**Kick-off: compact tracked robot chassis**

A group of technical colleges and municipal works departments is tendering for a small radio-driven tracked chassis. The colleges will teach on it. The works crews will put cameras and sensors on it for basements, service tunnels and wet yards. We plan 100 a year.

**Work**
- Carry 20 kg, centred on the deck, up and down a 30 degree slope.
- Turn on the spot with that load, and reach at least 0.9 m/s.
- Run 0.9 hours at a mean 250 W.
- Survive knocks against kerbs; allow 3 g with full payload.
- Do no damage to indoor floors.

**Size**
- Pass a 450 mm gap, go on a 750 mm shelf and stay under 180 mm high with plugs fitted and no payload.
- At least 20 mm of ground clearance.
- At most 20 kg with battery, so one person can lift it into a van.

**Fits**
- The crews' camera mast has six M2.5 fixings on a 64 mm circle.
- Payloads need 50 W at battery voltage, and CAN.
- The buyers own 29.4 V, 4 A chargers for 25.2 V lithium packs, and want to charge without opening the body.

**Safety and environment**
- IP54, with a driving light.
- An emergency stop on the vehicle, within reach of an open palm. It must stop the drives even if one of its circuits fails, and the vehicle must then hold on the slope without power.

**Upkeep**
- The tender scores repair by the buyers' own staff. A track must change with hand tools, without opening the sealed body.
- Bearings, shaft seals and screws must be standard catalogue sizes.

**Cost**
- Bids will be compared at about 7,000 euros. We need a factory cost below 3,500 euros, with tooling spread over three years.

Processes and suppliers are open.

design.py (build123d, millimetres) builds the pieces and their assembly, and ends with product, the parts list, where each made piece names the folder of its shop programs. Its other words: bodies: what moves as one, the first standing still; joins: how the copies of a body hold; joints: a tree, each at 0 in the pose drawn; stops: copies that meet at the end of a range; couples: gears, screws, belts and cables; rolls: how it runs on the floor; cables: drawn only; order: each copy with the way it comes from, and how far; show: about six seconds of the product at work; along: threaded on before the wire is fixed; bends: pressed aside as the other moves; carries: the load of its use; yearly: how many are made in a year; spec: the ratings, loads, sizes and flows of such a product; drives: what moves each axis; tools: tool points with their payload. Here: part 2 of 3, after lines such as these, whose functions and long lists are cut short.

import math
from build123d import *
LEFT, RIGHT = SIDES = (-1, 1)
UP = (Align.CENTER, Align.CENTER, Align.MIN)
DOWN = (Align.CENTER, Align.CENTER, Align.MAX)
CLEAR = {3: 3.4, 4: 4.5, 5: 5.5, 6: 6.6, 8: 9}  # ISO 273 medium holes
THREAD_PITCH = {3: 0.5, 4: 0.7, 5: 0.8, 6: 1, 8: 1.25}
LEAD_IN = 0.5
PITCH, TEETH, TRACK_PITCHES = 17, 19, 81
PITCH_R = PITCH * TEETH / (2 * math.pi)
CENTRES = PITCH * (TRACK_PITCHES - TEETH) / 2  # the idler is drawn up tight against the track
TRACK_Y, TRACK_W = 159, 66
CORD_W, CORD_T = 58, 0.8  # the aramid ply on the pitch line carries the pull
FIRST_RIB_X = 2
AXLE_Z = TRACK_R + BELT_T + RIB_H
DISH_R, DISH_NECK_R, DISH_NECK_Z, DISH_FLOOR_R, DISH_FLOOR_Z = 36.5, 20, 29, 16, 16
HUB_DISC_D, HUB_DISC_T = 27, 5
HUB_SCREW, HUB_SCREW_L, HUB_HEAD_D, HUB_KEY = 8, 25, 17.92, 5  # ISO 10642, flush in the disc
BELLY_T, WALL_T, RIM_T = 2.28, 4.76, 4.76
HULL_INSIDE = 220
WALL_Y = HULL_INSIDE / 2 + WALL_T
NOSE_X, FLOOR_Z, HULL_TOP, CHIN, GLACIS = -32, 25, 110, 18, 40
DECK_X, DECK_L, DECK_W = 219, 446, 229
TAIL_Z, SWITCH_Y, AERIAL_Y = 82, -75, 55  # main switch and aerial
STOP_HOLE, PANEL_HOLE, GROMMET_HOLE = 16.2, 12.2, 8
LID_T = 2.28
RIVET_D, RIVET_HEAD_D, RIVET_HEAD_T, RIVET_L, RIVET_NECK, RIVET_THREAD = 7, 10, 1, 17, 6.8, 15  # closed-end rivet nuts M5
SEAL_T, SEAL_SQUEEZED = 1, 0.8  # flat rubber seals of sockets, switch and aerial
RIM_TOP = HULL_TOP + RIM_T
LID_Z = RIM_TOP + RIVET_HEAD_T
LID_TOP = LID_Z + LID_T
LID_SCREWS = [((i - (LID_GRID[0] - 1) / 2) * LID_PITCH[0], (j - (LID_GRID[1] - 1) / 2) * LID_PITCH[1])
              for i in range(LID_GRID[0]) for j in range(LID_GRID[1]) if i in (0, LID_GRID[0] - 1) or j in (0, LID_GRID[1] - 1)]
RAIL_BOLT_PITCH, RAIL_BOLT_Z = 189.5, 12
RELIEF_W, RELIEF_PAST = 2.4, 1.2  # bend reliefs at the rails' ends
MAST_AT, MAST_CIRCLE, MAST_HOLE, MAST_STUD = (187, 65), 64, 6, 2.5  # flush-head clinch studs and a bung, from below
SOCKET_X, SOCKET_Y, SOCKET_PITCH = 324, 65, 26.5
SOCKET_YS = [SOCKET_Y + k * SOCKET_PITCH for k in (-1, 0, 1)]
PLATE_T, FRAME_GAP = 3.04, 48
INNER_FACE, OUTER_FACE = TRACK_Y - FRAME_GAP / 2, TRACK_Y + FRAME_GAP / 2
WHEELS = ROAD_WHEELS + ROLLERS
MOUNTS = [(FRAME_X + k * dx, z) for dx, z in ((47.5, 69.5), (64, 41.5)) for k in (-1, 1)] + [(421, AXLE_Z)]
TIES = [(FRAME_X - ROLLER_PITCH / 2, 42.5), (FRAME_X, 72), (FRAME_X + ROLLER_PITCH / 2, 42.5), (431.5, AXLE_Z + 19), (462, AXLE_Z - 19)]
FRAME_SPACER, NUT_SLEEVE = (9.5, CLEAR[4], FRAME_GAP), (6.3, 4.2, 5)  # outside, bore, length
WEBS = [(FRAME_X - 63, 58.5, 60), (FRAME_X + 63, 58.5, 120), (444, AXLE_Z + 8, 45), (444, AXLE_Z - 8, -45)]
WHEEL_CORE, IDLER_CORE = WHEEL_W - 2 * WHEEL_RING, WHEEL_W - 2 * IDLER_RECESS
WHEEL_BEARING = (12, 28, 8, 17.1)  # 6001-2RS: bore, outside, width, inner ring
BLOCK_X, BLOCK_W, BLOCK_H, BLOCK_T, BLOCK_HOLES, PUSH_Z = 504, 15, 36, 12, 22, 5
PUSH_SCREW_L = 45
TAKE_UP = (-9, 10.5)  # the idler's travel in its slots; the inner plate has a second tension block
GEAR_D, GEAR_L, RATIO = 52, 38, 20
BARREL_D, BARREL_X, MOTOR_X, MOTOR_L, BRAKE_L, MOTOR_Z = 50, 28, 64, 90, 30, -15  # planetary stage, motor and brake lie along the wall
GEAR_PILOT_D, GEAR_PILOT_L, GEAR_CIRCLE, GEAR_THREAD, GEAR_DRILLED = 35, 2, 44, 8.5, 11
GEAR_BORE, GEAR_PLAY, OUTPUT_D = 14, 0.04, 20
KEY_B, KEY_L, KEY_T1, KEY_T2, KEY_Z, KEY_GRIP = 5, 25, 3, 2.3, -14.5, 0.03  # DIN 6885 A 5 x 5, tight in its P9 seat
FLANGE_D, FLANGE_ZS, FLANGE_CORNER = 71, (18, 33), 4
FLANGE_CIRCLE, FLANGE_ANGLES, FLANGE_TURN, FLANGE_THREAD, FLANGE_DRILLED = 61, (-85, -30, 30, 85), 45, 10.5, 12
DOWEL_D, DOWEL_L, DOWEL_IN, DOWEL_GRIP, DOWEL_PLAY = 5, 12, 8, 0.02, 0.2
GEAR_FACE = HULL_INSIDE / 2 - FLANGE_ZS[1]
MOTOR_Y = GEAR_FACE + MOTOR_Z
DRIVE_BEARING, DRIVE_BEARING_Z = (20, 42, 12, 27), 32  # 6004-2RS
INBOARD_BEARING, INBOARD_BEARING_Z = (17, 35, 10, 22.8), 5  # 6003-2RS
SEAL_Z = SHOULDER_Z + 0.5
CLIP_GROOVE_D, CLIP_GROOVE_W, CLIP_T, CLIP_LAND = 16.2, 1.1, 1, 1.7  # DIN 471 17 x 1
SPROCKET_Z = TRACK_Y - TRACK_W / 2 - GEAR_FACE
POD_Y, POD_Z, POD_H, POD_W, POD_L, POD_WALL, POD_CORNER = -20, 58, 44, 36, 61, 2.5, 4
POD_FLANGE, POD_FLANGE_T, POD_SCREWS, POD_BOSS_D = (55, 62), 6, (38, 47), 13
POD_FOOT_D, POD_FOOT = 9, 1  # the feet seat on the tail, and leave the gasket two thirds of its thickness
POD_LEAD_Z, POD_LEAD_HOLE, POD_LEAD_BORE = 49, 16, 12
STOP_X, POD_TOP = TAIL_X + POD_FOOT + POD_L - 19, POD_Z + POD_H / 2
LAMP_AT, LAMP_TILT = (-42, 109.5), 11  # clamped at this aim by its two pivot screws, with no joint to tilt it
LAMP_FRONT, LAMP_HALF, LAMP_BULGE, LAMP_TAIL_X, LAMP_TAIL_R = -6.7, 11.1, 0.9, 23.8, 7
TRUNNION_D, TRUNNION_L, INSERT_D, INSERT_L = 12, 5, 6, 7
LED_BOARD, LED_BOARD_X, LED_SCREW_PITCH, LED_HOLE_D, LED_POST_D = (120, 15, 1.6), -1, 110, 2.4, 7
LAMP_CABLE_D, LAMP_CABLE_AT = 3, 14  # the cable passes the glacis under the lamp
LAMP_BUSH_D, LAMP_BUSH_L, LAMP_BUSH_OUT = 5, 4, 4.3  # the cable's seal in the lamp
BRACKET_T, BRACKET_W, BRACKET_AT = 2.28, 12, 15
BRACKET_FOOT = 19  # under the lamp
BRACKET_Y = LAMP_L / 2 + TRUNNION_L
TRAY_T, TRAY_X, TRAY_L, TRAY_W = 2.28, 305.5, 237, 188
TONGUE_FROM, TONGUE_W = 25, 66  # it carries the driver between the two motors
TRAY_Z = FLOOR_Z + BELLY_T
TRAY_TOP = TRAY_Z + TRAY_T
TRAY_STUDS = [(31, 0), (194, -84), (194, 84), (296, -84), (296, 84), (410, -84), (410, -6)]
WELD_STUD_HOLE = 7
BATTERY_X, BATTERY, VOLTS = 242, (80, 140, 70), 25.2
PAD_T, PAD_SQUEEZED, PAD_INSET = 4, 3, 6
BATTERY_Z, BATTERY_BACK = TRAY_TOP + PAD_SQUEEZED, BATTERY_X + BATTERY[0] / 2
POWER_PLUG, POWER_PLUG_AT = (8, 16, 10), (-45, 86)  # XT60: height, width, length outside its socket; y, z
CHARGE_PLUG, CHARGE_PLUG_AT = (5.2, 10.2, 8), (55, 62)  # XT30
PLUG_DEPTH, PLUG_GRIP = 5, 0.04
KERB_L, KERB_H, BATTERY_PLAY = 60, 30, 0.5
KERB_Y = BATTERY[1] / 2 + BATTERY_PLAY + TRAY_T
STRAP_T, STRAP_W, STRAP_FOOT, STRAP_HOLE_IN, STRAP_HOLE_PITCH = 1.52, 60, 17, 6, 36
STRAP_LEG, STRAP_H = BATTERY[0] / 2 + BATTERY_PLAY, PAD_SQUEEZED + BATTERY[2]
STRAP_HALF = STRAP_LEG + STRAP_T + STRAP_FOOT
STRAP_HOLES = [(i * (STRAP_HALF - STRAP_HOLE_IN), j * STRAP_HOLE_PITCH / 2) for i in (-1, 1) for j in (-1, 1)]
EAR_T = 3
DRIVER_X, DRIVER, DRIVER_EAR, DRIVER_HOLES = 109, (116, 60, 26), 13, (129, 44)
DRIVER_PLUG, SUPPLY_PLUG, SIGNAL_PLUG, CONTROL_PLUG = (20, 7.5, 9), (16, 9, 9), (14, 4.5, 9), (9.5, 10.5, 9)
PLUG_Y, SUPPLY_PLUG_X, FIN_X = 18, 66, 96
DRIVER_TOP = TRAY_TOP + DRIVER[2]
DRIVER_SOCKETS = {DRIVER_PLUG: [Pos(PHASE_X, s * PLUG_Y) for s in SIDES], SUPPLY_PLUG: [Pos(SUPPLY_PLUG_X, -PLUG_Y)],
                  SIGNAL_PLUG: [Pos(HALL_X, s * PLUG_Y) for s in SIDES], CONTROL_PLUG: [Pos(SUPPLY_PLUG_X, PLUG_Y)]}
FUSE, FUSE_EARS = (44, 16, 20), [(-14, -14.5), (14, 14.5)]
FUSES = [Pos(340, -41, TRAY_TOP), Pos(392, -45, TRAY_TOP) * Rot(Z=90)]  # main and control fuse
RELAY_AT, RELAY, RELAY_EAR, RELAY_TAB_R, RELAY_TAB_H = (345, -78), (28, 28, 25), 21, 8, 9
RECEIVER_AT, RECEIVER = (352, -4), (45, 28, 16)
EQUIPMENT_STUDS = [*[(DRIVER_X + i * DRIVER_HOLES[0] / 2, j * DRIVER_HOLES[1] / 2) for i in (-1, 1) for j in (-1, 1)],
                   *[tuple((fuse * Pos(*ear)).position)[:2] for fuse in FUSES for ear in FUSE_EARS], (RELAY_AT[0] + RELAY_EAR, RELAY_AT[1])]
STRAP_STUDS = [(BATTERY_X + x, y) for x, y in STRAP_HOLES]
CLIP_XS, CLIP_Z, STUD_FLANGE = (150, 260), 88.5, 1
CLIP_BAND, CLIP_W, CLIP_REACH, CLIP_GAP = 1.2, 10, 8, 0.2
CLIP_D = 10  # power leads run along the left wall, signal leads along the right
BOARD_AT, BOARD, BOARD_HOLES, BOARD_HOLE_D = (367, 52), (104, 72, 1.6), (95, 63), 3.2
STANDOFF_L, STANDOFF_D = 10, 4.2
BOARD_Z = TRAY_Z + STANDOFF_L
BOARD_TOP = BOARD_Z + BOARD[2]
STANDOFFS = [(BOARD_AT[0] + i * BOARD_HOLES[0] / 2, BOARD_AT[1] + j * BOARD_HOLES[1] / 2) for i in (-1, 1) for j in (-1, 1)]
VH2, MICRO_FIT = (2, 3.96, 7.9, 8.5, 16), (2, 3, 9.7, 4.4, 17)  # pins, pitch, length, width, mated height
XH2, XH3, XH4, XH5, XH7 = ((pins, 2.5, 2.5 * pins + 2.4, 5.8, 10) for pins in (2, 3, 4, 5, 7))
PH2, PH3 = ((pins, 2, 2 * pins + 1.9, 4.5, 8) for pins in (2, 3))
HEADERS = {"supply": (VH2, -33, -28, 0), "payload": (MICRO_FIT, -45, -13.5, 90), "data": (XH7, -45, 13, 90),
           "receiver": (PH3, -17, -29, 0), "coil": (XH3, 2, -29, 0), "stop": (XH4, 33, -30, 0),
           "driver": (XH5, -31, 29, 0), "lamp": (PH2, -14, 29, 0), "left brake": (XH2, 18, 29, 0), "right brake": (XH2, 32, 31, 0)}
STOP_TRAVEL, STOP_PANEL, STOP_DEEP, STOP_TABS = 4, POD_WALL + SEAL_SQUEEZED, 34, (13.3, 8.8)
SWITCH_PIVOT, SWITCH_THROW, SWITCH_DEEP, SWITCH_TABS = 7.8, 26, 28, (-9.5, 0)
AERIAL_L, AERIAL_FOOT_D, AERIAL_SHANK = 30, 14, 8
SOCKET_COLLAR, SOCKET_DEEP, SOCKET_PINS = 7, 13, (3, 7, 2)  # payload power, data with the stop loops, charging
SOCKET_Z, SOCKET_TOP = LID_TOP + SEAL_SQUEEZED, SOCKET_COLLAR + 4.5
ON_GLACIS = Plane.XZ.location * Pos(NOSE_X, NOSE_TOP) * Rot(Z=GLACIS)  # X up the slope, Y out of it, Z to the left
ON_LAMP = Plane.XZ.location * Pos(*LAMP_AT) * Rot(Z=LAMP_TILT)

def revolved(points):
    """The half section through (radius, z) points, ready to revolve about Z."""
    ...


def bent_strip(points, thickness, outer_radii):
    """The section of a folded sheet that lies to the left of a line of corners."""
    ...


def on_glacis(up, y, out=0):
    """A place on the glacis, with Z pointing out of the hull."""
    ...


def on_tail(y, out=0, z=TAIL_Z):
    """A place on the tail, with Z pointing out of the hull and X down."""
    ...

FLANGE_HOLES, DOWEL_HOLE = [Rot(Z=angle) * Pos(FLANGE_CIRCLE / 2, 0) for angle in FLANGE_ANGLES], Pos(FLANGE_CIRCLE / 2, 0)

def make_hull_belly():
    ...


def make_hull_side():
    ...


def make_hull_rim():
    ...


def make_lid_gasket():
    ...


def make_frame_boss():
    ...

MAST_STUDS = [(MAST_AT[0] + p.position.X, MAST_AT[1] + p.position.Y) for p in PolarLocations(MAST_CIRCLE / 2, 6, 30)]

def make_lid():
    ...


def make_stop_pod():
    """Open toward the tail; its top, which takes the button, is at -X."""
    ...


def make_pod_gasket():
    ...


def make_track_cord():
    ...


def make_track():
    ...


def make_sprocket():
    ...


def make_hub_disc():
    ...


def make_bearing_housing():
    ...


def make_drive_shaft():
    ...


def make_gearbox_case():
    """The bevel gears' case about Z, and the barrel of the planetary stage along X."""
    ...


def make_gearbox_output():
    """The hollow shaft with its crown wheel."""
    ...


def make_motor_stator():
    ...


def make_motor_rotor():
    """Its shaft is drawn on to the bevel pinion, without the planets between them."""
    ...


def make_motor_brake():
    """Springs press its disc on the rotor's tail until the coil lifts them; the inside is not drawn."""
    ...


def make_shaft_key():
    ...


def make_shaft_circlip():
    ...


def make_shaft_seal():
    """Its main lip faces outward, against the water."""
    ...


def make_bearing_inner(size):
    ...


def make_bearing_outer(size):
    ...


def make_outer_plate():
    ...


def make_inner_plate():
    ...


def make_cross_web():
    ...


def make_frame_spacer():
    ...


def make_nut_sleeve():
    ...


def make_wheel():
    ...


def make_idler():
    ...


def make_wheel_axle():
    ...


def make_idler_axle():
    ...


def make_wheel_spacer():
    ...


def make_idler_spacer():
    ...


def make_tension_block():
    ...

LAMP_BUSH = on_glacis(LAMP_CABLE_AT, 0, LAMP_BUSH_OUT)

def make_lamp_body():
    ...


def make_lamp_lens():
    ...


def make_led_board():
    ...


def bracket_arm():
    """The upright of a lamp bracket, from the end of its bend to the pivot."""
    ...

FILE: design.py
def make_left_lamp_bracket():
    with BuildPart() as bracket:
        foot = bent_strip([(3 * BRACKET_T, BRACKET_T), (0, BRACKET_T), (0, -BRACKET_FOOT)], BRACKET_T, 2 * BRACKET_T)
        extrude(Plane.YZ.offset(BRACKET_AT) * foot, amount=BRACKET_W / 2, both=True)
        extrude(bracket_arm(), amount=BRACKET_T, dir=(0, 0, 1))
    return bracket.part


def make_right_lamp_bracket():
    with BuildPart() as bracket:
        add(mirror(make_left_lamp_bracket(), about=Plane.XY, mode=Mode.PRIVATE))
    return bracket.part


# ---------------------------------------------------------------- equipment


KERB_LINE = [(-KERB_Y, KERB_H), (-KERB_Y, 0), (KERB_Y, 0), (KERB_Y, KERB_H)]
TRAY_HOLES = [(x - TRAY_X, y, d) for places, d in ((TRAY_STUDS, WELD_STUD_HOLE), (STRAP_STUDS + EQUIPMENT_STUDS, 4), (STANDOFFS, STANDOFF_D)) for x, y in places]
STRAP_LINE = [(-STRAP_HALF, 0), (-STRAP_LEG, 0), (-STRAP_LEG, STRAP_H), (STRAP_LEG, STRAP_H), (STRAP_LEG, 0), (STRAP_HALF, 0)]


def tray_ends():
    """The flat parts of the tray, ahead of and behind the kerbs."""
    with BuildSketch() as ends:
        RectangleRounded(TRAY_L, TRAY_W, 4)
        with Locations((TONGUE_FROM - TRAY_X, 0)):
            RectangleRounded(BATTERY_X - TONGUE_FROM, TONGUE_W, 4, align=(Align.MIN, Align.CENTER))
        with Locations((BATTERY_X - TRAY_X, 0)):
            Rectangle(KERB_L, TRAY_W, mode=Mode.SUBTRACT)
            with GridLocations(KERB_L + RELIEF_W, TRAY_W, 2, 2):
                SlotOverall(TRAY_W - 2 * (KERB_Y - 2 * TRAY_T - RELIEF_PAST - RELIEF_W / 2), RELIEF_W, rotation=90, mode=Mode.SUBTRACT)
    return ends.sketch


def make_equipment_tray():
    with BuildPart() as tray:
        extrude(tray_ends(), amount=TRAY_T)
        extrude(Plane.YZ.offset(BATTERY_X - TRAY_X) * bent_strip(KERB_LINE, TRAY_T, 2 * TRAY_T), amount=KERB_L / 2, both=True)
        for x, y, d in TRAY_HOLES:
            with Locations((x, y)):
                Hole(d / 2)
    return tray.part


def make_battery_strap():
    with BuildPart() as strap:
        extrude(Plane.XZ * bent_strip(STRAP_LINE, STRAP_T, [2 * STRAP_T, STRAP_T, STRAP_T, 2 * STRAP_T]), amount=STRAP_W / 2, both=True)
        with Locations(*STRAP_HOLES):
            Hole(CLEAR[4] / 2)
    return strap.part


def make_battery_pad():
    with BuildPart() as pad:
        with BuildSketch():
            RectangleRounded(BATTERY[0] - 2 * PAD_INSET, BATTERY[1] - 2 * PAD_INSET, 5)
        extrude(amount=PAD_T)
    return pad.part


def make_control_board():
    with BuildPart() as board:
        Box(*BOARD, align=UP)
        with GridLocations(*BOARD_HOLES, 2, 2):
            Hole(BOARD_HOLE_D / 2)
        with Locations(*[Location((x, y), turn) for kind, x, y, turn in HEADERS.values() if kind == VH2]):
            with GridLocations(VH2[1], 0, VH2[0], 1):
                Hole(1.7 / 2)  # the supply header's pins
    return board.part


def make_battery():
    with BuildPart() as pack:
        Box(*BATTERY, align=UP)
        fillet(pack.edges(), 3)
        for size, (y, z) in ((POWER_PLUG, POWER_PLUG_AT), (CHARGE_PLUG, CHARGE_PLUG_AT)):
            with Locations(Pos(BATTERY[0] / 2, y, z - BATTERY_Z) * Rot(Y=90)):
                add(make_plug(size, PLUG_GRIP), mode=Mode.SUBTRACT)
    return pack.part


def make_plug(size, less=0):
    """A keyed plug, or so much smaller the room of its socket; z = 0 is the socket's mouth."""
    a, b, height = size
    with BuildPart() as plug:
        with BuildSketch(Plane.XY.offset(-PLUG_DEPTH)) as section:
            Rectangle(a - less, b - less)
            chamfer(section.vertices().group_by(Axis.X if a > b else Axis.Y)[-1], min(a, b) / 5)
        extrude(amount=PLUG_DEPTH + height)
    return plug.part


def make_motor_driver():
    length, width, height = DRIVER
    with BuildPart() as driver:
        Box(length + 2 * DRIVER_EAR, width, EAR_T, align=UP)
        Box(length, width, height, align=UP)
        with Locations((FIN_X - DRIVER_X, 0, height)):
            with GridLocations(0, 6, 1, 9):
                Box(32, 3.5, 6, align=DOWN, mode=Mode.SUBTRACT)  # fins
        for size, places in DRIVER_SOCKETS.items():
            with Locations(*[Pos(-DRIVER_X, 0, height) * place for place in places]):
                add(make_plug(size, PLUG_GRIP), mode=Mode.SUBTRACT)
        with GridLocations(*DRIVER_HOLES, 2, 2):
            Hole(CLEAR[4] / 2)
    return driver.part


def make_fuse_holder():
    with BuildPart() as holder:
        Box(*FUSE, align=UP)
        chamfer(holder.edges().group_by(Axis.Z)[-1], 2)
        with Locations(*FUSE_EARS):
            Box(12, 14, EAR_T, align=UP)
            Hole(CLEAR[4] / 2)
    return holder.part


def make_power_relay():
    with BuildPart() as relay:
        Box(*RELAY, align=UP)
        fillet(relay.edges().filter_by(Axis.Z), 2)
        with Locations((RELAY_EAR, 0)):
            Box(15, 14, EAR_T, align=UP)
            Hole(CLEAR[4] / 2)
        with Locations((0, 0, RELAY[2])):
            with PolarLocations(RELAY_TAB_R, 2):
                Box(1.2, 9.5, RELAY_TAB_H, align=UP)  # contact
            with PolarLocations(RELAY_TAB_R, 2, 90):
                Box(0.8, 6.3, RELAY_TAB_H, align=UP)  # coil
    return relay.part


def make_receiver():
    with BuildPart() as receiver:
        Box(*RECEIVER, align=UP)
        fillet(receiver.edges().filter_by(Axis.Z), 3)
    return receiver.part


def make_aerial():
    with BuildPart() as aerial:
        Cylinder(4.5, AERIAL_L, align=UP)
        fillet(aerial.edges().sort_by(Axis.Z)[-1], 3)
        Cylinder(AERIAL_FOOT_D / 2, 3, align=UP)
        Cylinder(6 / 2, AERIAL_SHANK, align=DOWN)  # M6
    return aerial.part


def make_board_plug(size):
    """A header with its plug in it."""
    with BuildPart() as plug:
        Box(size[2], size[3], 0.7 * size[4], align=UP)
        Box(size[2] - 0.6, size[3] - 1.6, size[4], align=UP)
    return plug.part


def make_stop_body():
    with BuildPart() as body:
        Cylinder(10, 5, align=UP)
        fillet(body.edges().sort_by(Axis.Z)[-1], 1.2)
        Cylinder(16 / 2, 9.5, align=DOWN)  # M16 x 1
        with Locations((0, 0, 5)):
            Hole(6.7, 0.8 + STOP_TRAVEL)
    return body.part


def make_stop_head():
    with BuildPart() as head:
        with Locations((0, 0, 13)):
            Cylinder(15, 14, align=UP)
        fillet(head.edges().sort_by(Axis.Z)[-1], 7)
        with Locations((0, 0, 4.2)):
            Cylinder(6.6, 10, align=UP)
    return head.part


def make_stop_nut():
    with BuildPart() as nut:
        with Locations((0, 0, -STOP_PANEL)):
            Cylinder(10, 4, align=DOWN)
            with PolarLocations(10, 12):
                Hole(1)
        Hole(16 / 2)
    return nut.part


def make_stop_contacts():
    with BuildPart() as contacts:
        with Locations((0, 0, -9.5)):
            Box(20, 20, 6, align=DOWN)
            Box(17.3, 17.8, 18.5, align=DOWN)
        with Locations((0, 0, -STOP_DEEP)):
            with GridLocations(*STOP_TABS, 2, 2):
                Box(0.5, 2.8, 7, align=UP)
    return contacts.part


def make_switch_body():
    with BuildPart() as body:
        Box(29, 17.5, 20, align=DOWN)
        chamfer(body.edges().group_by(Axis.Z)[0], 1)
        Cylinder(12 / 2, 12, align=UP)  # M12 x 1
        with Locations((0, 0, 12)):
            Hole(4.35, 9)
        with Locations(*[(x, 0, -SWITCH_DEEP) for x in SWITCH_TABS]):
            Box(0.8, 6.3, 9, align=UP)
    return body.part


def make_switch_lever():
    with BuildPart() as lever:
        Sphere(4.3)
        Cone(2, 3, 19, align=UP)
        fillet(lever.edges().filter_by(GeomType.CIRCLE).sort_by(Axis.Z)[-1], 2)
    return lever.part


def make_lid_socket(pins):
    with BuildPart() as socket:
        revolve(revolved([(0, -9), (6, -9), (6, 0), (8.5, 0), (8.5, 1), (7, 1.5), (7, SOCKET_COLLAR), (6, SOCKET_COLLAR),
                          (6, SOCKET_TOP), (4.7, SOCKET_TOP), (4.7, SOCKET_COLLAR - 2.5), (0, SOCKET_COLLAR - 2.5)]), Axis.Z)
        with Locations((0, 0, -SOCKET_DEEP)):
            with PolarLocations(2.7, pins):
                Cylinder(0.8, 5, align=UP)  # solder cups
    return socket.part


def make_lid_plug():
    with BuildPart() as plug:
        revolve(revolved([(0, -2), (4.6, -2), (4.6, 4.6), (6, 4.6), (6, 0), (7.5, 0), (7.5, 4.5), (6.5, 5.5), (5.5, 5.5), (5.5, 18), (4, 19.5), (4, 21),
                          (5.5, 21.5), (5.5, 24), (4.5, 25), (2.5, 25), (2.5, 21), (0, 21)]), Axis.Z)
        with Locations((0, 0, 0.5)):
            with PolarLocations(7.7, 12):
                Box(1, 1, 3, align=UP, mode=Mode.SUBTRACT)  # grip of the coupling ring
        with Locations(*[Pos(k * 3.8, 0, 23) * Rot(X=90) for k in (-1, 1)]):
            Cylinder(1.2, 7.5)  # screws of the cable clamp
    return plug.part


def make_cable_clip(d):
    """A closed P-clip; its lower leg lies on z = 0, the cable runs along Y, and the screw is at +X."""
    loop, bend, screw = (d + CLIP_BAND) / 2, 1 + CLIP_BAND / 2, d / 2 + CLIP_REACH
    middle, upper, end = loop + CLIP_BAND / 2, 1.5 * CLIP_BAND + CLIP_GAP, screw + CLIP_W / 2
    fall = math.degrees(math.asin((middle - upper - bend) / (loop + bend)))
    bend_x = (loop + bend) * math.cos(math.radians(fall))
    with BuildPart() as clip:
        with BuildLine(Plane.XZ) as band:
            Line((end, CLIP_BAND / 2), (0, CLIP_BAND / 2))
            CenterArc((0, middle), loop, -90, -270 - fall)
            CenterArc((bend_x, upper + bend), bend, 180 - fall, 90 + fall)
            Line((bend_x, upper), (end, upper))
        with BuildSketch(Plane((end, 0, CLIP_BAND / 2), (0, 1, 0), (-1, 0, 0))):
            Rectangle(CLIP_W, CLIP_BAND)
        sweep(path=band.line)
        with Locations((screw, 0)):
            Hole(4.4 / 2)
        fillet(clip.edges().filter_by(Axis.Z).group_by(Axis.X)[-1], 0.4 * CLIP_W)
    return clip.part


def make_grommet():
    """Its skin is pierced small, and stretches round the lamp's cable."""
    r, hole, lip, skin = LAMP_CABLE_D / 2, GROMMET_HOLE / 2, 1.8, 0.8
    with BuildPart() as grommet:
        revolve(revolved([(r, lip), (6, lip), (6, 0), (hole, 0), (hole, -BELLY_T), (6, -BELLY_T), (6, -BELLY_T - lip),
                          (2.5, -BELLY_T - lip), (2.5, lip - skin), (r, lip - skin)]), Axis.Z)
    return grommet.part


def make_pod_grommet():
    hole, lip = POD_LEAD_HOLE / 2, 1.5
    with BuildPart() as grommet:
        with Locations((0, 0, -BELLY_T / 2)):
            Cylinder(hole, BELLY_T)
        Cylinder(hole + lip, lip, align=UP)
        with Locations((0, 0, -BELLY_T)):
            Cylinder(hole + lip, lip, align=DOWN)
        Hole(POD_LEAD_BORE / 2)
    return grommet.part


def make_lamp_grommet():
    with BuildPart() as grommet:
        Cylinder(LAMP_BUSH_D / 2 + 1.5, 1, align=DOWN)
        Cylinder(LAMP_BUSH_D / 2 + 0.15, LAMP_BUSH_L, align=UP)
        Hole(LAMP_CABLE_D / 2)
    return grommet.part


def make_mast_bung():
    r = MAST_HOLE / 2
    with BuildPart() as bung:
        revolve(revolved([(0, -1.5), (r + 1.5, -1.5), (r + 1.5, 0), (r + 0.1, 0), (r + 0.1, LID_T), (r + 0.5, LID_T), (r - 0.3, LID_T + 0.6), (0, LID_T + 0.6)]), Axis.Z)
    return bung.part


# ---------------------------------------------------------------- fasteners


def make_screw(d, length, head_d, head_h, key=0, domed=False):
    """A screw with a hexagon socket, or a cross recess where it has no key size."""
    with BuildPart() as screw:
        Cylinder(head_d / 2, head_h, align=UP)
        top = screw.edges().sort_by(Axis.Z)[-1]
        fillet(top, 0.8 * head_h) if domed else chamfer(top, 0.08 * d)
        Cylinder(d / 2, length, align=DOWN)
        chamfer(screw.edges().sort_by(Axis.Z)[0], 0.1 * d)
        with BuildSketch(Plane.XY.offset(head_h)):
            if key:
                RegularPolygon(key / 2, 6, major_radius=False)
            else:
                Rectangle(0.8 * d, 0.2 * d)
                Rectangle(0.2 * d, 0.8 * d)
        extrude(amount=-0.55 * head_h, mode=Mode.SUBTRACT)
    return screw.part


def make_cap_screw(d, length):
    return make_screw(d, length, {4: 7, 5: 8.5, 6: 10}[d], d, d - 1)


def make_hub_screw():
    r, head = HUB_SCREW / 2, HUB_HEAD_D / 2
    with BuildPart() as screw:
        revolve(revolved([(0, 0), (head, 0), (r, r - head), (r, -HUB_SCREW_L), (0, -HUB_SCREW_L)]), Axis.Z)
        chamfer(screw.edges().sort_by(Axis.Z)[0], 0.1 * HUB_SCREW)
        with BuildSketch():
            RegularPolygon(HUB_KEY / 2, 6, major_radius=False)
        extrude(amount=-3, mode=Mode.SUBTRACT)
    return screw.part


def make_nut(d, flats, height, flange=0):
    with BuildPart() as nut:
        with BuildSketch():
            RegularPolygon(flats / 2, 6, major_radius=False)
        extrude(amount=height)
        revolve(revolved([(flats / 2, height), (flats, height), (flats, 0.7 * height - 0.25 * flats)]), Axis.Z, mode=Mode.SUBTRACT)
        if flange:
            Cylinder(flange / 2, 0.9, align=UP)
        Hole(d / 2)
    return nut.part


def make_lock_nut():
    with BuildPart() as nut:
        add(make_nut(4, 7, 3.2))
        with Locations((0, 0, 3.2)):
            Cylinder(3.3, 1.8, align=UP)  # the collar with its nylon ring
        chamfer(nut.edges().sort_by(Axis.Z)[-1], 0.5)
        Hole(4 / 2)
    return nut.part


def make_washer(bore, outside, thickness):
    with BuildPart() as washer:
        Cylinder(outside / 2, thickness, align=UP)
        Hole(bore / 2)
    return washer.part


def make_dowel():
    with BuildPart() as dowel:
        Cylinder(DOWEL_D / 2, DOWEL_L, align=UP)
        chamfer(dowel.edges().filter_by(GeomType.CIRCLE), LEAD_IN)
    return dowel.part


def make_insert():
    with BuildPart() as insert:
        Cylinder(INSERT_D / 2, INSERT_L, align=DOWN)
        Hole(5 / 2)
    return insert.part


def make_rivet_nut():
    """At its length once set; the collar that it folds behind the rim is left out."""
    with BuildPart() as nut:
        Cylinder(RIVET_D / 2, RIVET_L, align=DOWN)
        chamfer(nut.edges().sort_by(Axis.Z)[0], LEAD_IN)
        Cylinder(RIVET_HEAD_D / 2, RIVET_HEAD_T, align=UP)
        with Locations((0, 0, RIVET_HEAD_T)):
            Hole(5.6 / 2, RIVET_HEAD_T + RIVET_NECK)
            Hole(5 / 2, RIVET_HEAD_T + RIVET_THREAD)  # M5
    return nut.part


def make_stud(d, length, flange=0):
    with BuildPart() as stud:
        Cylinder(d / 2, length, align=UP)
        chamfer(stud.edges().sort_by(Axis.Z)[-1], 0.12 * d)
        if flange:
            Cylinder(flange / 2, STUD_FLANGE, align=UP)
    return stud.part


# ---------------------------------------------------------------- places


def outward(s, x, y, z):
    """A place on side s, y from the middle, with Z pointing away from the hull and Y up."""
    return Plane((x, s * y, z), (-s, 0, 0), (0, s, 0)).location


def inward(s, x, y, z):
    return outward(-s, x, -y, z)


def flat(s, y, thickness):
    """The place of a plate that is drawn in X and Z, and reaches outward from y."""
    return Plane.XZ.offset(y if s == LEFT else -y - thickness).location


def both_ends(places, z):
    """On each axle the inner and the outer end, z from its middle."""
    return [place * Rot(X=turn) * Pos(0, 0, z) for place in places for turn in (180, 0)]


def header(name):
    _, x, y, turn = HEADERS[name]
    return Pos(BOARD_AT[0] + x, BOARD_AT[1] + y, BOARD_TOP) * Rot(Z=turn)


def on_wall(s, x, out=0, z=None):
    """A place inside a wall, by default that of a clip's stud, with X pointing down."""
    return inward(s, x, HULL_INSIDE / 2 - out, z or CLIP_Z - CLIP_D / 2 - CLIP_REACH) * Rot(Z=-90)


DRIVES = [outward(s, 0, GEAR_FACE, AXLE_Z) for s in SIDES]
SHAFTS = [drive * Rot(Z=s * math.degrees(FIRST_RIB_X / PITCH_R)) for s, drive in zip(SIDES, DRIVES)]
HOUSINGS = [drive * Rot(Z=90 + s * (90 - FLANGE_TURN)) for s, drive in zip(SIDES, DRIVES)]
GEARBOXES = [drive * Rot(Z=90 + s * 90) for s, drive in zip(SIDES, DRIVES)]
MOTORS = [Pos(MOTOR_X, s * MOTOR_Y, AXLE_Z) * Rot(Y=90) for s in SIDES]
WHEEL_PLACES = [outward(s, x, TRACK_Y, z) for s in SIDES for x, z in WHEELS]
IDLER_PLACES = [outward(s, CENTRES, TRACK_Y, AXLE_Z) for s in SIDES]
PLATE_OUT = FRAME_GAP / 2 + PLATE_T
BLOCKS = both_ends([outward(s, BLOCK_X, TRACK_Y, AXLE_Z) for s in SIDES], PLATE_OUT)
PUSH_SCREWS = [Pos(CENTRES - 5 - PUSH_SCREW_L, s * (TRACK_Y + k * (PLATE_OUT + PUSH_Z)), AXLE_Z) * Rot(Y=-90) for s in SIDES for k in (-1, 1)]
RAIL_BOLTS = [inward(s, DECK_X + k * RAIL_BOLT_PITCH, DECK_W / 2 - LID_T, LID_Z + RAIL_BOLT_Z) for s in SIDES for k in (-1, 0, 1)]
SOCKETS = [Pos(SOCKET_X, y, SOCKET_Z) for y in SOCKET_YS]
TRUNNIONS = [outward(s, LAMP_AT[0], BRACKET_Y, LAMP_AT[1]) for s in SIDES]
LED_PLACE = ON_LAMP * Pos(LED_BOARD_X, 0, 0) * Rot(Y=-90)
POD, STOP = on_tail(POD_Y, POD_FOOT, POD_Z), Pos(STOP_X, POD_Y, POD_TOP + SEAL_SQUEEZED)
POD_FEET = [on_tail(POD_Y, z=POD_Z) * place * Rot(X=180) for place in GridLocations(*POD_SCREWS, 2, 2)]
SWITCH, AERIAL = on_tail(SWITCH_Y, -BELLY_T - SEAL_SQUEEZED), on_tail(AERIAL_Y, SEAL_SQUEEZED)

if __name__ == "__main__":
    side, boss, outer_plate, inner_plate, web = make_hull_side(), make_frame_boss(), make_outer_plate(), make_inner_plate(), make_cross_web()
    track, cord, sprocket, hub_disc, shaft, housing = make_track(), make_track_cord(), make_sprocket(), make_hub_disc(), make_drive_shaft(), make_bearing_housing()
    gear_case, gear_output, stator, rotor, brake = make_gearbox_case(), make_gearbox_output(), make_motor_stator(), make_motor_rotor(), make_motor_brake()
    key, circlip, seal, dowel = make_shaft_key(), make_shaft_circlip(), make_shaft_seal(), make_dowel()
    inboard_inner, inboard_outer = make_bearing_inner(INBOARD_BEARING), make_bearing_outer(INBOARD_BEARING)
    drive_inner, drive_outer = make_bearing_inner(DRIVE_BEARING), make_bearing_outer(DRIVE_BEARING)
    wheel_inner, wheel_outer = make_bearing_inner(WHEEL_BEARING), make_bearing_outer(WHEEL_BEARING)
    wheel, wheel_axle, wheel_spacer, idler, idler_axle, idler_spacer = make_wheel(), make_wheel_axle(), make_wheel_spacer(), make_idler(), make_idler_axle(), make_idler_spacer()
    spacer, sleeve, block = make_frame_spacer(), make_nut_sleeve(), make_tension_block()
    m4x10, m4x12, m4x45, m4x65, push_screw = (make_cap_screw(4, length) for length in (10, 12, 45, 65, PUSH_SCREW_L))
    m5x8, m5x14, m5x16, m6x12, m6x16 = (make_cap_screw(*size) for size in ((5, 8), (5, 14), (5, 16), (6, 12), (6, 16)))
    hub_screw, pan_m3x6, tapping_screw = make_hub_screw(), make_screw(3, 6, 5.6, 2.4, domed=True), make_screw(2.2, 6.5, 4.2, 1.8, domed=True)
    nut, flange_nut, panel_nut, rivet_nut = make_lock_nut(), make_nut(4, 7, 4.5, flange=10), make_nut(12, 14, 2.5), make_rivet_nut()
    panel_seal, fuse_holder, clip = make_washer(12, 17, SEAL_T), make_fuse_holder(), make_cable_clip(CLIP_D)
    rail_washer, idler_washer, insert, standoff = make_washer(4.3, 12, 1), make_washer(6.4, 12, 1.6), make_insert(), make_washer(3, STANDOFF_D, STANDOFF_L)
    weld_stud, press_stud, mast_stud = make_stud(4, 10, flange=5.5), make_stud(4, 12), make_stud(MAST_STUD, 6)
    driver_plug, signal_plug, lid_plug = make_plug(DRIVER_PLUG), make_plug(SIGNAL_PLUG), make_lid_plug()
    xh2 = make_board_plug(XH2)
    assembly = Compound(children=[
        make_hull_belly(),  # Hull belly-1
        *[flat(s, HULL_INSIDE / 2, WALL_T) * side for s in SIDES],  # Hull side
        Pos(DECK_X, 0, HULL_TOP) * make_hull_rim(),  # Hull rim-1
        *[outward(s, x, WALL_Y, z) * boss for s in SIDES for x, z in MOUNTS],  # Frame boss
        *[Pos(x, y, TRAY_Z) * weld_stud for x, y in TRAY_STUDS],  # Floor stud
        *[on_wall(s, x) * weld_stud for s in SIDES for x in CLIP_XS],  # Wall stud

        *[Pos(DECK_X + x, y, RIM_TOP) * rivet_nut for x, y in LID_SCREWS],  # Rivet nut
        Pos(DECK_X, 0, RIM_TOP) * make_lid_gasket(),  # Lid gasket-1
        Pos(DECK_X, 0, LID_Z) * make_lid(),  # Lid-1

        *[Pos(DECK_X + x, y, LID_TOP) * m5x16 for x, y in LID_SCREWS],  # Lid screw
        *[place * rail_washer for place in RAIL_BOLTS],  # Rail washer
        *[place * Pos(0, 0, 1) * m4x10 for place in RAIL_BOLTS],  # Rail bolt
        *[place * Pos(0, 0, -LID_T) * Rot(X=180) * nut for place in RAIL_BOLTS],  # Rail nut
        *[Pos(x, y, LID_Z) * mast_stud for x, y in MAST_STUDS],  # Mast stud
        Pos(*MAST_AT, LID_Z) * make_mast_bung(),  # Mast bung-1
        SOCKETS[0] * make_lid_socket(SOCKET_PINS[0]),  # Payload socket-1
        SOCKETS[1] * make_lid_socket(SOCKET_PINS[1]),  # Data socket-1
        SOCKETS[2] * make_lid_socket(SOCKET_PINS[2]),  # Charging socket-1
        *[Pos(SOCKET_X, y, LID_TOP) * panel_seal for y in SOCKET_YS],  # Socket seal
        *[Pos(SOCKET_X, y, LID_Z) * Rot(X=180) * panel_nut for y in SOCKET_YS],  # Socket nut
        *[place * Pos(0, 0, SOCKET_COLLAR) * lid_plug for place in SOCKETS],  # Lid plug

        *[place * housing for place in HOUSINGS],  # Bearing housing
        *[drive * Pos(0, 0, DRIVE_BEARING_Z) * drive_outer for drive in DRIVES],  # Drive bearing outer ring
        *[drive * Pos(0, 0, DRIVE_BEARING_Z) * drive_inner for drive in DRIVES],  # Drive bearing inner ring
        *[drive * Pos(0, 0, INBOARD_BEARING_Z) * inboard_outer for drive in DRIVES],  # Inboard bearing outer ring
        *[drive * Pos(0, 0, INBOARD_BEARING_Z) * inboard_inner for drive in DRIVES],  # Inboard bearing inner ring
        *[drive * Pos(0, 0, SEAL_Z) * seal for drive in DRIVES],  # Shaft seal
        *[place * shaft for place in SHAFTS],  # Drive shaft
        *[place * Pos(0, 0, INBOARD_BEARING_Z - CLIP_T) * circlip for place in SHAFTS],  # Shaft circlip
        *[place * Pos(GEAR_BORE / 2 - KEY_T1, 0, KEY_Z) * Rot(Y=90) * key for place in SHAFTS],  # Shaft key
        *[place * gear_case for place in GEARBOXES],  # Gearbox case
        *[place * gear_output for place in SHAFTS],  # Gearbox output
        *[place * stator for place in MOTORS],  # Motor stator
        *[place * rotor for place in MOTORS],  # Motor rotor
        *[place * Pos(0, 0, MOTOR_L) * brake for place in MOTORS],  # Motor brake
        *[place * hole * Pos(0, 0, -GEAR_L) * Rot(X=180) * m4x45 for place in HOUSINGS for hole in PolarLocations(GEAR_CIRCLE / 2, 4)],  # Gearbox screw
        *[place * DOWEL_HOLE * Pos(0, 0, FLANGE_ZS[1] - DOWEL_IN) * dowel for place in HOUSINGS],  # Flange dowel
        *[place * hole * Pos(0, 0, FLANGE_ZS[1] + WALL_T) * m5x14 for place in HOUSINGS for hole in FLANGE_HOLES],  # Flange screw
        *[place * Pos(0, 0, SPROCKET_Z) * sprocket for place in SHAFTS],  # Sprocket
        *[place * Pos(0, 0, SPROCKET_Z + DISH_FLOOR_Z) * hub_disc for place in SHAFTS],  # Hub disc
        *[place * Pos(0, 0, SPROCKET_Z + DISH_FLOOR_Z + HUB_DISC_T) * hub_screw for place in SHAFTS],  # Hub screw
        *[outward(LEFT, 0, -s * TRACK_Y, AXLE_Z) * track for s in SIDES],  # Track
        *[outward(LEFT, 0, -s * TRACK_Y, AXLE_Z) * cord for s in SIDES],  # Track cord

        *[flat(s, INNER_FACE - PLATE_T, PLATE_T) * inner_plate for s in SIDES],  # Inner plate
        *[flat(s, OUTER_FACE, PLATE_T) * outer_plate for s in SIDES],  # Outer plate
        *[Pos(x, s * TRACK_Y, z) * Rot(Y=-angle) * web for s in SIDES for x, z, angle in WEBS],  # Cross web
        *[outward(s, x, INNER_FACE, z) * m6x16 for s in SIDES for x, z in MOUNTS],  # Frame screw
        *[outward(s, x, INNER_FACE, z) * spacer for s in SIDES for x, z in TIES],  # Frame spacer
        *[inward(s, x, INNER_FACE - PLATE_T, z) * m4x65 for s in SIDES for x, z in TIES],  # Tie bolt
        *[outward(s, x, OUTER_FACE + PLATE_T, z) * sleeve for s in SIDES for x, z in TIES],  # Nut sleeve
        *[outward(s, x, OUTER_FACE + PLATE_T + NUT_SLEEVE[2], z) * nut for s in SIDES for x, z in TIES],  # Tie nut
        *[place * wheel for place in WHEEL_PLACES],  # Wheel
        *[place * wheel_axle for place in WHEEL_PLACES],  # Wheel axle
        *[place * wheel_outer for place in both_ends(WHEEL_PLACES, WHEEL_CORE / 2 - WHEEL_BEARING[2])],  # Wheel bearing outer ring
        *[place * wheel_inner for place in both_ends(WHEEL_PLACES, WHEEL_CORE / 2 - WHEEL_BEARING[2])],  # Wheel bearing inner ring
        *[place * wheel_spacer for place in both_ends(WHEEL_PLACES, WHEEL_CORE / 2)],  # Wheel spacer
        *[place * m6x12 for place in both_ends(WHEEL_PLACES, PLATE_OUT)],  # Wheel screw
        *[place * idler for place in IDLER_PLACES],  # Idler
        *[place * idler_axle for place in IDLER_PLACES],  # Idler axle
        *[place * wheel_outer for place in both_ends(IDLER_PLACES, IDLER_CORE / 2 - WHEEL_BEARING[2])],  # Idler bearing outer ring
        *[place * wheel_inner for place in both_ends(IDLER_PLACES, IDLER_CORE / 2 - WHEEL_BEARING[2])],  # Idler bearing inner ring
        *[place * idler_spacer for place in both_ends(IDLER_PLACES, IDLER_CORE / 2)],  # Idler spacer
        *[place * idler_washer for place in both_ends(IDLER_PLACES, PLATE_OUT)],  # Idler washer
        *[place * m6x12 for place in both_ends(IDLER_PLACES, PLATE_OUT + 1.6)],  # Idler screw
        *[place * block for place in BLOCKS],  # Tension block
        *[place * Pos(0, k * BLOCK_HOLES / 2, -PLATE_T) * Rot(X=180) * m4x12 for place in BLOCKS for k in (-1, 1)],  # Block screw
        *[place * push_screw for place in PUSH_SCREWS],  # Tension screw

        ON_LAMP * make_lamp_body(),  # Lamp body-1
        ON_LAMP * Pos(LAMP_FRONT, 0, 0) * Rot(Y=-90) * make_lamp_lens(),  # Lamp lens-1
        LED_PLACE * make_led_board(),  # LED board-1
        *[LED_PLACE * Pos(s * LED_SCREW_PITCH / 2, 0, LED_BOARD[2]) * tapping_screw for s in SIDES],  # LED screw
        *[place * insert for place in TRUNNIONS],  # Lamp insert
        LAMP_BUSH * make_lamp_grommet(),  # Lamp grommet-1
        ON_GLACIS * Pos(0, 0, BRACKET_Y) * make_left_lamp_bracket(),  # Left lamp bracket-1
        ON_GLACIS * Pos(0, 0, -BRACKET_Y) * make_right_lamp_bracket(),  # Right lamp bracket-1
        *[place * Pos(0, 0, BRACKET_T) * m5x8 for place in TRUNNIONS],  # Lamp screw
        on_glacis(LAMP_CABLE_AT, 0) * make_grommet(),  # Grommet-1

        Pos(TRAY_X, 0, TRAY_Z) * make_equipment_tray(),  # Equipment tray-1
        *[Pos(x, y, TRAY_TOP) * flange_nut for x, y in TRAY_STUDS],  # Tray nut
        *[Pos(x, y, TRAY_Z) * press_stud for x, y in EQUIPMENT_STUDS + STRAP_STUDS],  # Tray stud
        *[Pos(x, y, TRAY_TOP + EAR_T) * flange_nut for x, y in EQUIPMENT_STUDS],  # Equipment nut
        *[Pos(x, y, TRAY_TOP + STRAP_T) * flange_nut for x, y in STRAP_STUDS],  # Strap nut
        Pos(BATTERY_X, 0, TRAY_TOP) * make_battery_pad(),  # Battery pad-1
        Pos(BATTERY_X, 0, BATTERY_Z) * make_battery(),  # Battery-1
        Pos(BATTERY_X, 0, TRAY_TOP) * make_battery_strap(),  # Battery strap-1
        Pos(BATTERY_BACK, *POWER_PLUG_AT) * Rot(Y=90) * make_plug(POWER_PLUG),  # Power plug-1
        Pos(BATTERY_BACK, *CHARGE_PLUG_AT) * Rot(Y=90) * make_plug(CHARGE_PLUG),  # Charge plug-1
        Pos(DRIVER_X, 0, TRAY_TOP) * make_motor_driver(),  # Motor driver-1
        *[Pos(0, 0, DRIVER_TOP) * place * driver_plug for place in DRIVER_SOCKETS[DRIVER_PLUG]],  # Driver plug
        *[Pos(0, 0, DRIVER_TOP) * place * signal_plug for place in DRIVER_SOCKETS[SIGNAL_PLUG]],  # Signal plug
        Pos(0, 0, DRIVER_TOP) * DRIVER_SOCKETS[SUPPLY_PLUG][0] * make_plug(SUPPLY_PLUG),  # Supply plug-1
        Pos(0, 0, DRIVER_TOP) * DRIVER_SOCKETS[CONTROL_PLUG][0] * make_plug(CONTROL_PLUG),  # Control plug-1
        FUSES[0] * fuse_holder,  # Main fuse holder-1
        FUSES[1] * fuse_holder,  # Control fuse holder-1
        Pos(*RELAY_AT, TRAY_TOP) * make_power_relay(),  # Power relay-1
        Pos(*RECEIVER_AT, TRAY_TOP) * make_receiver(),  # Receiver-1
        *[Pos(x, y, TRAY_Z) * standoff for x, y in STANDOFFS],  # Standoff
        Pos(*BOARD_AT, BOARD_Z) * make_control_board(),  # Control board-1
        *[Pos(x, y, BOARD_TOP) * pan_m3x6 for x, y in STANDOFFS],  # Board screw
        header("supply") * make_board_plug(VH2),  # Power connector-1
        header("payload") * make_board_plug(MICRO_FIT),  # Payload connector-1
        *[header(name) * xh2 for name in ("left brake", "right brake")],  # Two-way connector
        header("coil") * make_board_plug(XH3),  # Three-way connector-1
        header("stop") * make_board_plug(XH4),  # Four-way connector-1
        header("driver") * make_board_plug(XH5),  # Five-way connector-1
        header("data") * make_board_plug(XH7),  # Seven-way connector-1
        header("lamp") * make_board_plug(PH2),  # Lamp connector-1
        header("receiver") * make_board_plug(PH3),  # Receiver connector-1
        *[on_wall(LEFT, x, STUD_FLANGE, CLIP_Z) * clip for x in CLIP_XS],  # Power clip
        *[on_wall(RIGHT, x, STUD_FLANGE, CLIP_Z) * clip for x in CLIP_XS],  # Signal clip
        *[on_wall(s, x, STUD_FLANGE + 2 * CLIP_BAND + CLIP_GAP) * flange_nut for s in SIDES for x in CLIP_XS],  # Clip nut
        POD * make_stop_pod(),  # Stop pod-1
        on_tail(POD_Y, z=POD_Z) * make_pod_gasket(),  # Pod gasket-1
        on_tail(POD_Y, z=POD_LEAD_Z) * make_pod_grommet(),  # Pod grommet-1
        *[place * insert for place in POD_FEET],  # Pod insert
        *[place * Pos(0, 0, BELLY_T) * m5x8 for place in POD_FEET],  # Pod screw
        Pos(STOP_X, POD_Y, POD_TOP) * make_washer(16, 20, SEAL_T),  # Stop button seal-1
        STOP * make_stop_body(),  # Stop button body-1
        STOP * make_stop_head(),  # Stop button head-1
        STOP * make_stop_nut(),  # Stop button nut-1
        STOP * make_stop_contacts(),  # Stop button contacts-1
        SWITCH * make_switch_body(),  # Main switch body-1
        SWITCH * Pos(0, 0, SWITCH_PIVOT) * Rot(Y=-SWITCH_THROW / 2) * make_switch_lever(),  # Main switch lever-1
        SWITCH * panel_seal,  # Switch seal-1
        on_tail(SWITCH_Y) * panel_nut,  # Switch nut-1
        AERIAL * make_aerial(),  # Aerial-1
        on_tail(AERIAL_Y) * make_washer(6, AERIAL_FOOT_D, SEAL_T),  # Aerial seal-1
        on_tail(AERIAL_Y, -BELLY_T) * Rot(X=180) * make_nut(6, 10, 3.2),  # Aerial nut-1
    ])


# ---------------------------------------------------------------- product


def copies(name, *numbers):
    return [f"{name}-{n}" for n in numbers]


def several(name, count, lot=1):
    """The lot-th run of so many copies of a piece."""
    return copies(name, *range(count * (lot - 1) + 1, count * lot + 1))


def made(name, material, finish, **more):
    return {name: {"folder": name.lower().replace(" ", "_"), "material": material, "finish": finish, **more}}


def bought(what, *names, **more):
    return {name: {"bought": what, **more} for name in names}


def thread(d, start, end, male=False, pitch=None):
    return {"male": male, "d": d, "pitch": pitch or THREAD_PITCH[d], "from": list(start), "to": list(end)}


def put(what, way=None, travel=30, **more):
    return {"put": [what] if isinstance(what, str) else what, **({"from": list(way), "travel": travel} if way else {}), **more}


def cable(d, finish, *corners):
    """A cable along a line of corners, each bent to a little over three diameters."""
    corners = [Vector(c) for c in corners]
    ways = [(b - a).normalized() for a, b in zip(corners, corners[1:])]
    points = [(corners[0], ways[0])]
    for corner, before, after in zip(corners[1:], ways, ways[1:]):
        turn, radius = math.radians(before.get_angle(after)), 3.1 * d
        reach = radius * math.tan(turn / 2)
        crown = corner + (after - before).normalized() * radius * (1 / math.cos(turn / 2) - 1)
        points += [(corner - before * reach, before), (crown, (before + after).normalized()), (corner + after * reach, after)]
    points.append((corners[-1], ways[-1]))
    return {"d": d, "finish": finish, "through": [["hull", [round(v, 2) for v in p], [round(v, 3) for v in w]] for p, w in points]}


def pin(name, offset=0):
    """Where a wire enters a plug on the control board."""
    return (header(name) * Pos(offset * HEADERS[name][0][1] / 2, 0, HEADERS[name][0][4])).position


def over(point, z):
    return Vector(Vector(point).X, Vector(point).Y, z)


BLACK, STEEL = "#202022 paint", "stainless steel"
GEAR_MOTOR = ("brushless gear motor 52 mm, 24 V 170 W, right-angle planetary gearbox 20:1, 14 mm hollow shaft, 190 rpm, 7.4 N m, "
              "Hall encoder, power-off brake 0.5 N m with 24 V 7 W coil")
STOP_BUTTON = "emergency stop button 16 mm, 30 mm head, twist release, 2 NC, 1 A at 30 V DC, IP65"
MAIN_SWITCH = "toggle switch M12, on-off, SPST, 10 A 250 V, sealed lever"
BRACKETS = ["Left lamp bracket-1", "Right lamp bracket-1"]
SIDE_NAMES = {LEFT: "left", RIGHT: "right"}
WHEEL_NAMES = ["road wheel 1", "road wheel 2", "road wheel 3", "roller 1", "roller 2"]
ABOVE, BELOW, AHEAD, ASTERN = (0, 0, 1), (0, 0, -1), (-1, 0, 0), (1, 0, 0)
OFF_GLACIS = Vector(-1, 0, 0).rotate(Axis.Y, 90 - GLACIS)
OFF_LENS = Vector(-1, 0, 0).rotate(Axis.Y, -LAMP_TILT)
OVER_LEVER = [(14, 0, 0), (0, 0, 2), (20, 0, 0)]
PUSH_IN = CENTRES - 5 - (BLOCK_X - BLOCK_W / 2)  # from the block's front to the screw's tip
PUSH_OUT, PUSH_BACK, PUSH_ON = (int(360 * way / THREAD_PITCH[4]) for way in (-PUSH_IN - 0.5, TAKE_UP[0] - 0.5, TAKE_UP[1]))

pieces = {
    **made("Hull belly", "aluminium 5052-H32", BLACK),
    **made("Hull side", "aluminium 5052-H32", BLACK),
    **made("Hull rim", "aluminium 5052-H32", BLACK),
    **made("Frame boss", "aluminium 6061-T6", BLACK),
    **made("Stop pod", "PA12", "yellow paint"),
    **made("Pod gasket", "foam", "black foam"),
    **made("Lid gasket", "foam", "black foam"),
    **made("Lid", "aluminium 5052-H32", "#2c2c2e paint"),
    **made("Bearing housing", "aluminium 6061-T6", "black anodised"),
    **made("Drive shaft", "stainless steel 420", STEEL),
    **made("Sprocket", "aluminium 6061-T6", "black anodised"),
    **made("Hub disc", "stainless steel 303", STEEL),
    **made("Track", "rubber NR", "black rubber"),
    **made("Inner plate", "aluminium 5052-H32", BLACK),
    **made("Outer plate", "aluminium 5052-H32", BLACK),
    **made("Cross web", "aluminium 5052-H32", "black anodised"),
    **made("Frame spacer", "aluminium 6061-T6", "black anodised"),
    **made("Nut sleeve", "aluminium 6061-T6", "black anodised"),
    **made("Wheel", "acetal (POM)", "#303032 plastic"),
    **made("Wheel axle", "stainless steel 303", STEEL),
    **made("Wheel spacer", "aluminium 6061-T6", "anodised aluminium"),
    **made("Idler", "acetal (POM)", "#303032 plastic"),
    **made("Idler axle", "stainless steel 303", STEEL),
    **made("Idler spacer", "aluminium 6061-T6", "anodised aluminium"),
    **made("Tension block", "aluminium 6061-T6", "anodised aluminium"),
    **made("Lamp body", "PA12", BLACK),
    **made("Lamp lens", "acrylic", "#77777a plastic"),
    **made("LED board", "FR4", "white plastic"),
    **made("Left lamp bracket", "aluminium 5052-H32", BLACK),
    **made("Right lamp bracket", "aluminium 5052-H32", BLACK),
    **made("Equipment tray", "aluminium 5052-H32", "aluminium"),
    **made("Battery strap", "aluminium 5052-H32", "aluminium"),
    **made("Battery pad", "foam", "black foam"),
    **made("Control board", "FR4", "green plastic"),

    **bought(GEAR_MOTOR, "Gearbox case", material="steel", finish="steel", grams=700),
    **bought(GEAR_MOTOR, "Gearbox output", material="steel", finish="steel", grams=90),
    **bought(GEAR_MOTOR, "Motor stator", material="steel", finish="black paint", grams=620),
    **bought(GEAR_MOTOR, "Motor rotor", material="steel", finish="steel", grams=280),
    **bought(GEAR_MOTOR, "Motor brake", material="steel", finish="black paint", grams=240),
    **bought(f"endless aramid cord ply, rubberised, {CORD_W} x {CORD_T}, {PITCH * TRACK_PITCHES} long", "Track cord", material="fabric", finish="black fabric", grams=75, flexible=True),
    **bought("BEARING 6004", "Drive bearing outer ring", "Drive bearing inner ring"),
    **bought("BEARING 6003", "Inboard bearing outer ring", "Inboard bearing inner ring"),
    **bought("BEARING 6001", "Wheel bearing outer ring", "Wheel bearing inner ring", "Idler bearing outer ring", "Idler bearing inner ring"),
    **bought("rotary shaft seal 28 x 42 x 7, type AS, nbr, stainless spring", "Shaft seal", material="rubber", finish="black rubber", grams=9),
    **bought("shaft circlip DIN 471 17 x 1, groove 16.2 x 1.1", "Shaft circlip", material="spring steel", finish="blackened spring steel", grams=0.8, flexible=True),
    **bought("parallel key DIN6885 A 5 x 5 x 25, steel C45", "Shaft key", material="steel C45", finish="bright steel", grams=4.7),

    **bought("lithium-ion battery pack 7S4P, 25.2 V 10 Ah, 40 A, with protection board, thermistor, XT60 socket, and XT30 charging socket with 5 A fuse",
             "Battery", material="PVC", finish="blue plastic", grams=1500),
    **bought("XT60 plug, 60 A", "Power plug", material="PA6", finish="yellow plastic", grams=4),
    **bought("XT30 plug, 30 A", "Charge plug", material="PA6", finish="yellow plastic", grams=1),
    **bought("dual brushless motor driver 24 V, 2 x 20 A, Hall inputs, CAN, hard-wired enable, fused precharge pin, 2200 uF, 40 mA at most while disabled",
             "Motor driver", material="aluminium", finish="red anodised", grams=260),
    **bought("keyed phase plug, 3 poles, 30 A", "Driver plug", material="PA6", finish="orange plastic", grams=4),
    **bought("keyed supply plug, 2 poles, 40 A", "Supply plug", material="PA6", finish="yellow plastic", grams=4),
    **bought("keyed signal plug for Hall sensors, 5 way, one row", "Signal plug", material="PA6", finish="white plastic", grams=1),
    **bought("keyed and latching control plug, 6 way, two rows, 5 A", "Control plug", material="PA6", finish="black plastic", grams=1.5),
    **bought("bolt-down fuse holder with 30 A 32 V blade fuse", "Main fuse holder", material="PA6", finish="black plastic", grams=22),
    **bought("bolt-down fuse holder with 7.5 A 32 V blade fuse", "Control fuse holder", material="PA6", finish="black plastic", grams=22),
    **bought("power relay 70 A, breaking 40 A at 30 V DC, coil 24 V 1.8 W, normally open", "Power relay", material="PA6", finish="black plastic", grams=40),
    **bought("radio control receiver 2.4 GHz, 5 V, serial output", "Receiver", material="ABS", finish="dark grey plastic", grams=15),
    **bought("stub aerial 2.4 GHz, M6 bulkhead", "Aerial", material="ABS", finish="black plastic", grams=6, threads=[thread(6, (0, 0, 0), (0, 0, -AERIAL_SHANK), male=True)]),
    **bought("JST VH connector, 2 way, header and plug, 10 A", "Power connector", material="PA6", finish="white plastic", grams=1.5),
    **bought("JST XH connector, 2 way, header and plug, 3 A", "Two-way connector", material="PA6", finish="white plastic", grams=0.5),
    **bought("JST XH connector, 3 way, header and plug, 3 A", "Three-way connector", material="PA6", finish="white plastic", grams=0.7),
    **bought("JST XH connector, 4 way, header and plug, 3 A", "Four-way connector", material="PA6", finish="white plastic", grams=0.9),
    **bought("JST XH connector, 5 way, header and plug, 3 A", "Five-way connector", material="PA6", finish="white plastic", grams=1),
    **bought("JST XH connector, 7 way, header and plug, 3 A", "Seven-way connector", material="PA6", finish="white plastic", grams=1.4),
    **bought("JST PH connector, 2 way, header and plug, 2 A", "Lamp connector", material="PA6", finish="white plastic", grams=0.3),
    **bought("JST PH connector, 3 way, header and plug, 2 A", "Receiver connector", material="PA6", finish="white plastic", grams=0.4),
    **bought("Molex Micro-Fit 3.0 connector, 2 way, shrouded header and latching plug, 5 A", "Payload connector", material="PA6", finish="black plastic", grams=1.2),
    **bought(STOP_BUTTON, "Stop button body", material="PA6", finish="yellow plastic", grams=5, threads=[thread(16, (0, 0, -9.5), (0, 0, -0.5), male=True, pitch=1)]),
    **bought(STOP_BUTTON, "Stop button head", material="PA6", finish="red plastic", grams=6),
    **bought(STOP_BUTTON, "Stop button nut", material="PA6", finish="grey plastic", grams=1.5, threads=[thread(16, (0, 0, -STOP_PANEL - 4), (0, 0, -STOP_PANEL), pitch=1)]),
    **bought(STOP_BUTTON, "Stop button contacts", material="PA6", finish="grey plastic", grams=5),
    **bought(MAIN_SWITCH, "Main switch body", material="bakelite", finish="black plastic", grams=20, threads=[thread(12, (0, 0, 0.5), (0, 0, 12), male=True, pitch=1)]),
    **bought(MAIN_SWITCH, "Main switch lever", material="brass", finish="chrome", grams=5.5),
    **{name: {"bought": f"circular connector, 12 mm panel socket, {pins} female contacts, 125 V, {5 if pins < 5 else 3} A, IP65", "material": "zinc", "finish": "black paint", "grams": 7,
              "threads": [thread(12, (0, 0, -9), (0, 0, 0), male=True, pitch=1), thread(12, (0, 0, SOCKET_COLLAR), (0, 0, SOCKET_TOP), male=True, pitch=1)]}
       for name, pins in zip(("Payload socket", "Data socket", "Charging socket"), SOCKET_PINS)},
    **bought("flat rubber sealing washer 12 x 17 x 1, EPDM", "Socket seal", "Switch seal", material="rubber EPDM", finish="black rubber", grams=0.15),
    **bought("flat rubber sealing washer 16 x 20 x 1, EPDM", "Stop button seal", material="rubber EPDM", finish="black rubber", grams=0.15),
    **bought("flat rubber sealing washer 6 x 14 x 1, EPDM", "Aerial seal", material="rubber EPDM", finish="black rubber", grams=0.1),
    **bought("circular connector, 12 mm cable plug with coupling ring, IP65, blanked until the user wires it; on the data socket two links close the stop loops",
             "Lid plug", material="zinc", finish="chrome", grams=11, threads=[thread(12, (0, 0, 0), (0, 0, 4.6), pitch=1)]),
    **bought("panel nut M12 x 1, 14 across flats", "Socket nut", "Switch nut", material="brass", finish="nickel", grams=1.2, threads=[thread(12, (0, 0, 0), (0, 0, 2.5), pitch=1)]),
    **bought("nylon P-clip 10 mm, 10 wide, M4, black", "Power clip", "Signal clip", material="PA6", finish="black plastic", grams=0.9, flexible=True),
    **bought("rubber grommet, blind, for an 8 mm hole, 8 x 5, 2.3 mm panel", "Grommet", material="rubber", finish="black rubber", grams=0.5),
    **bought("rubber grommet, open, for a 16 mm hole, 16 x 12, 2.3 mm panel", "Pod grommet", material="rubber", finish="black rubber", grams=0.8),
    **bought("push-in cable grommet for a 5 mm hole, 3 mm cable", "Lamp grommet", material="rubber", finish="black rubber", grams=0.1),
    **bought("barbed rubber bung for a 6 mm hole", "Mast bung", material="rubber", finish="black rubber", grams=0.2),

    # Screws in tapped metal and panel nuts take medium threadlocker; the other nuts have a nylon ring or a serrated flange
    **bought("ISO4762 M4x10", "Rail bolt", finish=STEEL),
    **bought("ISO4762 M4x12", "Block screw", finish=STEEL),
    **bought(f"ISO4762 M4x{PUSH_SCREW_L}", "Tension screw", finish=STEEL),
    **bought("ISO4762 M4x45", "Gearbox screw"),
    **bought("ISO4762 M4x65", "Tie bolt", finish=STEEL),
    **bought("ISO4762 M5x8", "Lamp screw", "Pod screw", finish=STEEL),
    **bought("ISO4762 M5x14", "Flange screw", finish=STEEL),
    **bought("ISO4762 M5x16", "Lid screw", finish=STEEL),
    **bought("ISO4762 M6x12", "Wheel screw", "Idler screw", finish=STEEL),
    **bought("ISO4762 M6x16", "Frame screw", finish="black zinc steel"),
    **bought(f"ISO10642 M{HUB_SCREW}x{HUB_SCREW_L}", "Hub screw", finish=STEEL),
    **bought(f"ISO2338 {DOWEL_D}x{DOWEL_L}", "Flange dowel", finish=STEEL),
    **bought("ISO7045 M3x6", "Board screw"),
    **bought("TAPPING 2.2x6.5", "LED screw"),
    **bought("ISO10511 M4", "Rail nut", "Tie nut", finish=STEEL),
    **bought("ISO4035 M6", "Aerial nut"),
    **bought("ISO7089 M6", "Idler washer", finish=STEEL),
    **bought("large washer ISO7093 M4, 12 x 1, stainless", "Rail washer", material="stainless steel 304", finish=STEEL, grams=0.8),
    **bought("serrated flange nut M4, class 8, zinc plated", "Tray nut", "Equipment nut", "Strap nut", "Clip nut",
             material="steel", finish="zinc steel", grams=1.3, threads=[thread(4, (0, 0, 0), (0, 0, 4.5))]),
    **bought("closed-end blind rivet nut M5, knurled, flat head with sealant, sheet 3-5.5, steel", "Rivet nut",
             material="steel", finish="zinc steel", grams=3.2, threads=[thread(5, (0, 0, -RIVET_NECK), (0, 0, -RIVET_THREAD))]),
    **bought("weld stud M4 x 10, ISO 13918 PT, aluminium AlMg3", "Floor stud", "Wall stud",
             material="aluminium 5052-H32", finish="aluminium", grams=0.35, threads=[thread(4, (0, 0, 2), (0, 0, 10), male=True)]),
    **bought("STUD M4x12", "Tray stud"),
    **bought("STUD M2.5x6", "Mast stud", finish=STEEL),
    **bought(f"STANDOFF M3x{STANDOFF_L}", "Standoff"),
    **bought(f"INSERT M5x{INSERT_L}", "Lamp insert", "Pod insert"),
}

bodies = {"hull": ["Hull belly-1"], "stop button": ["Stop button head-1"], "switch lever": ["Main switch lever-1"]}
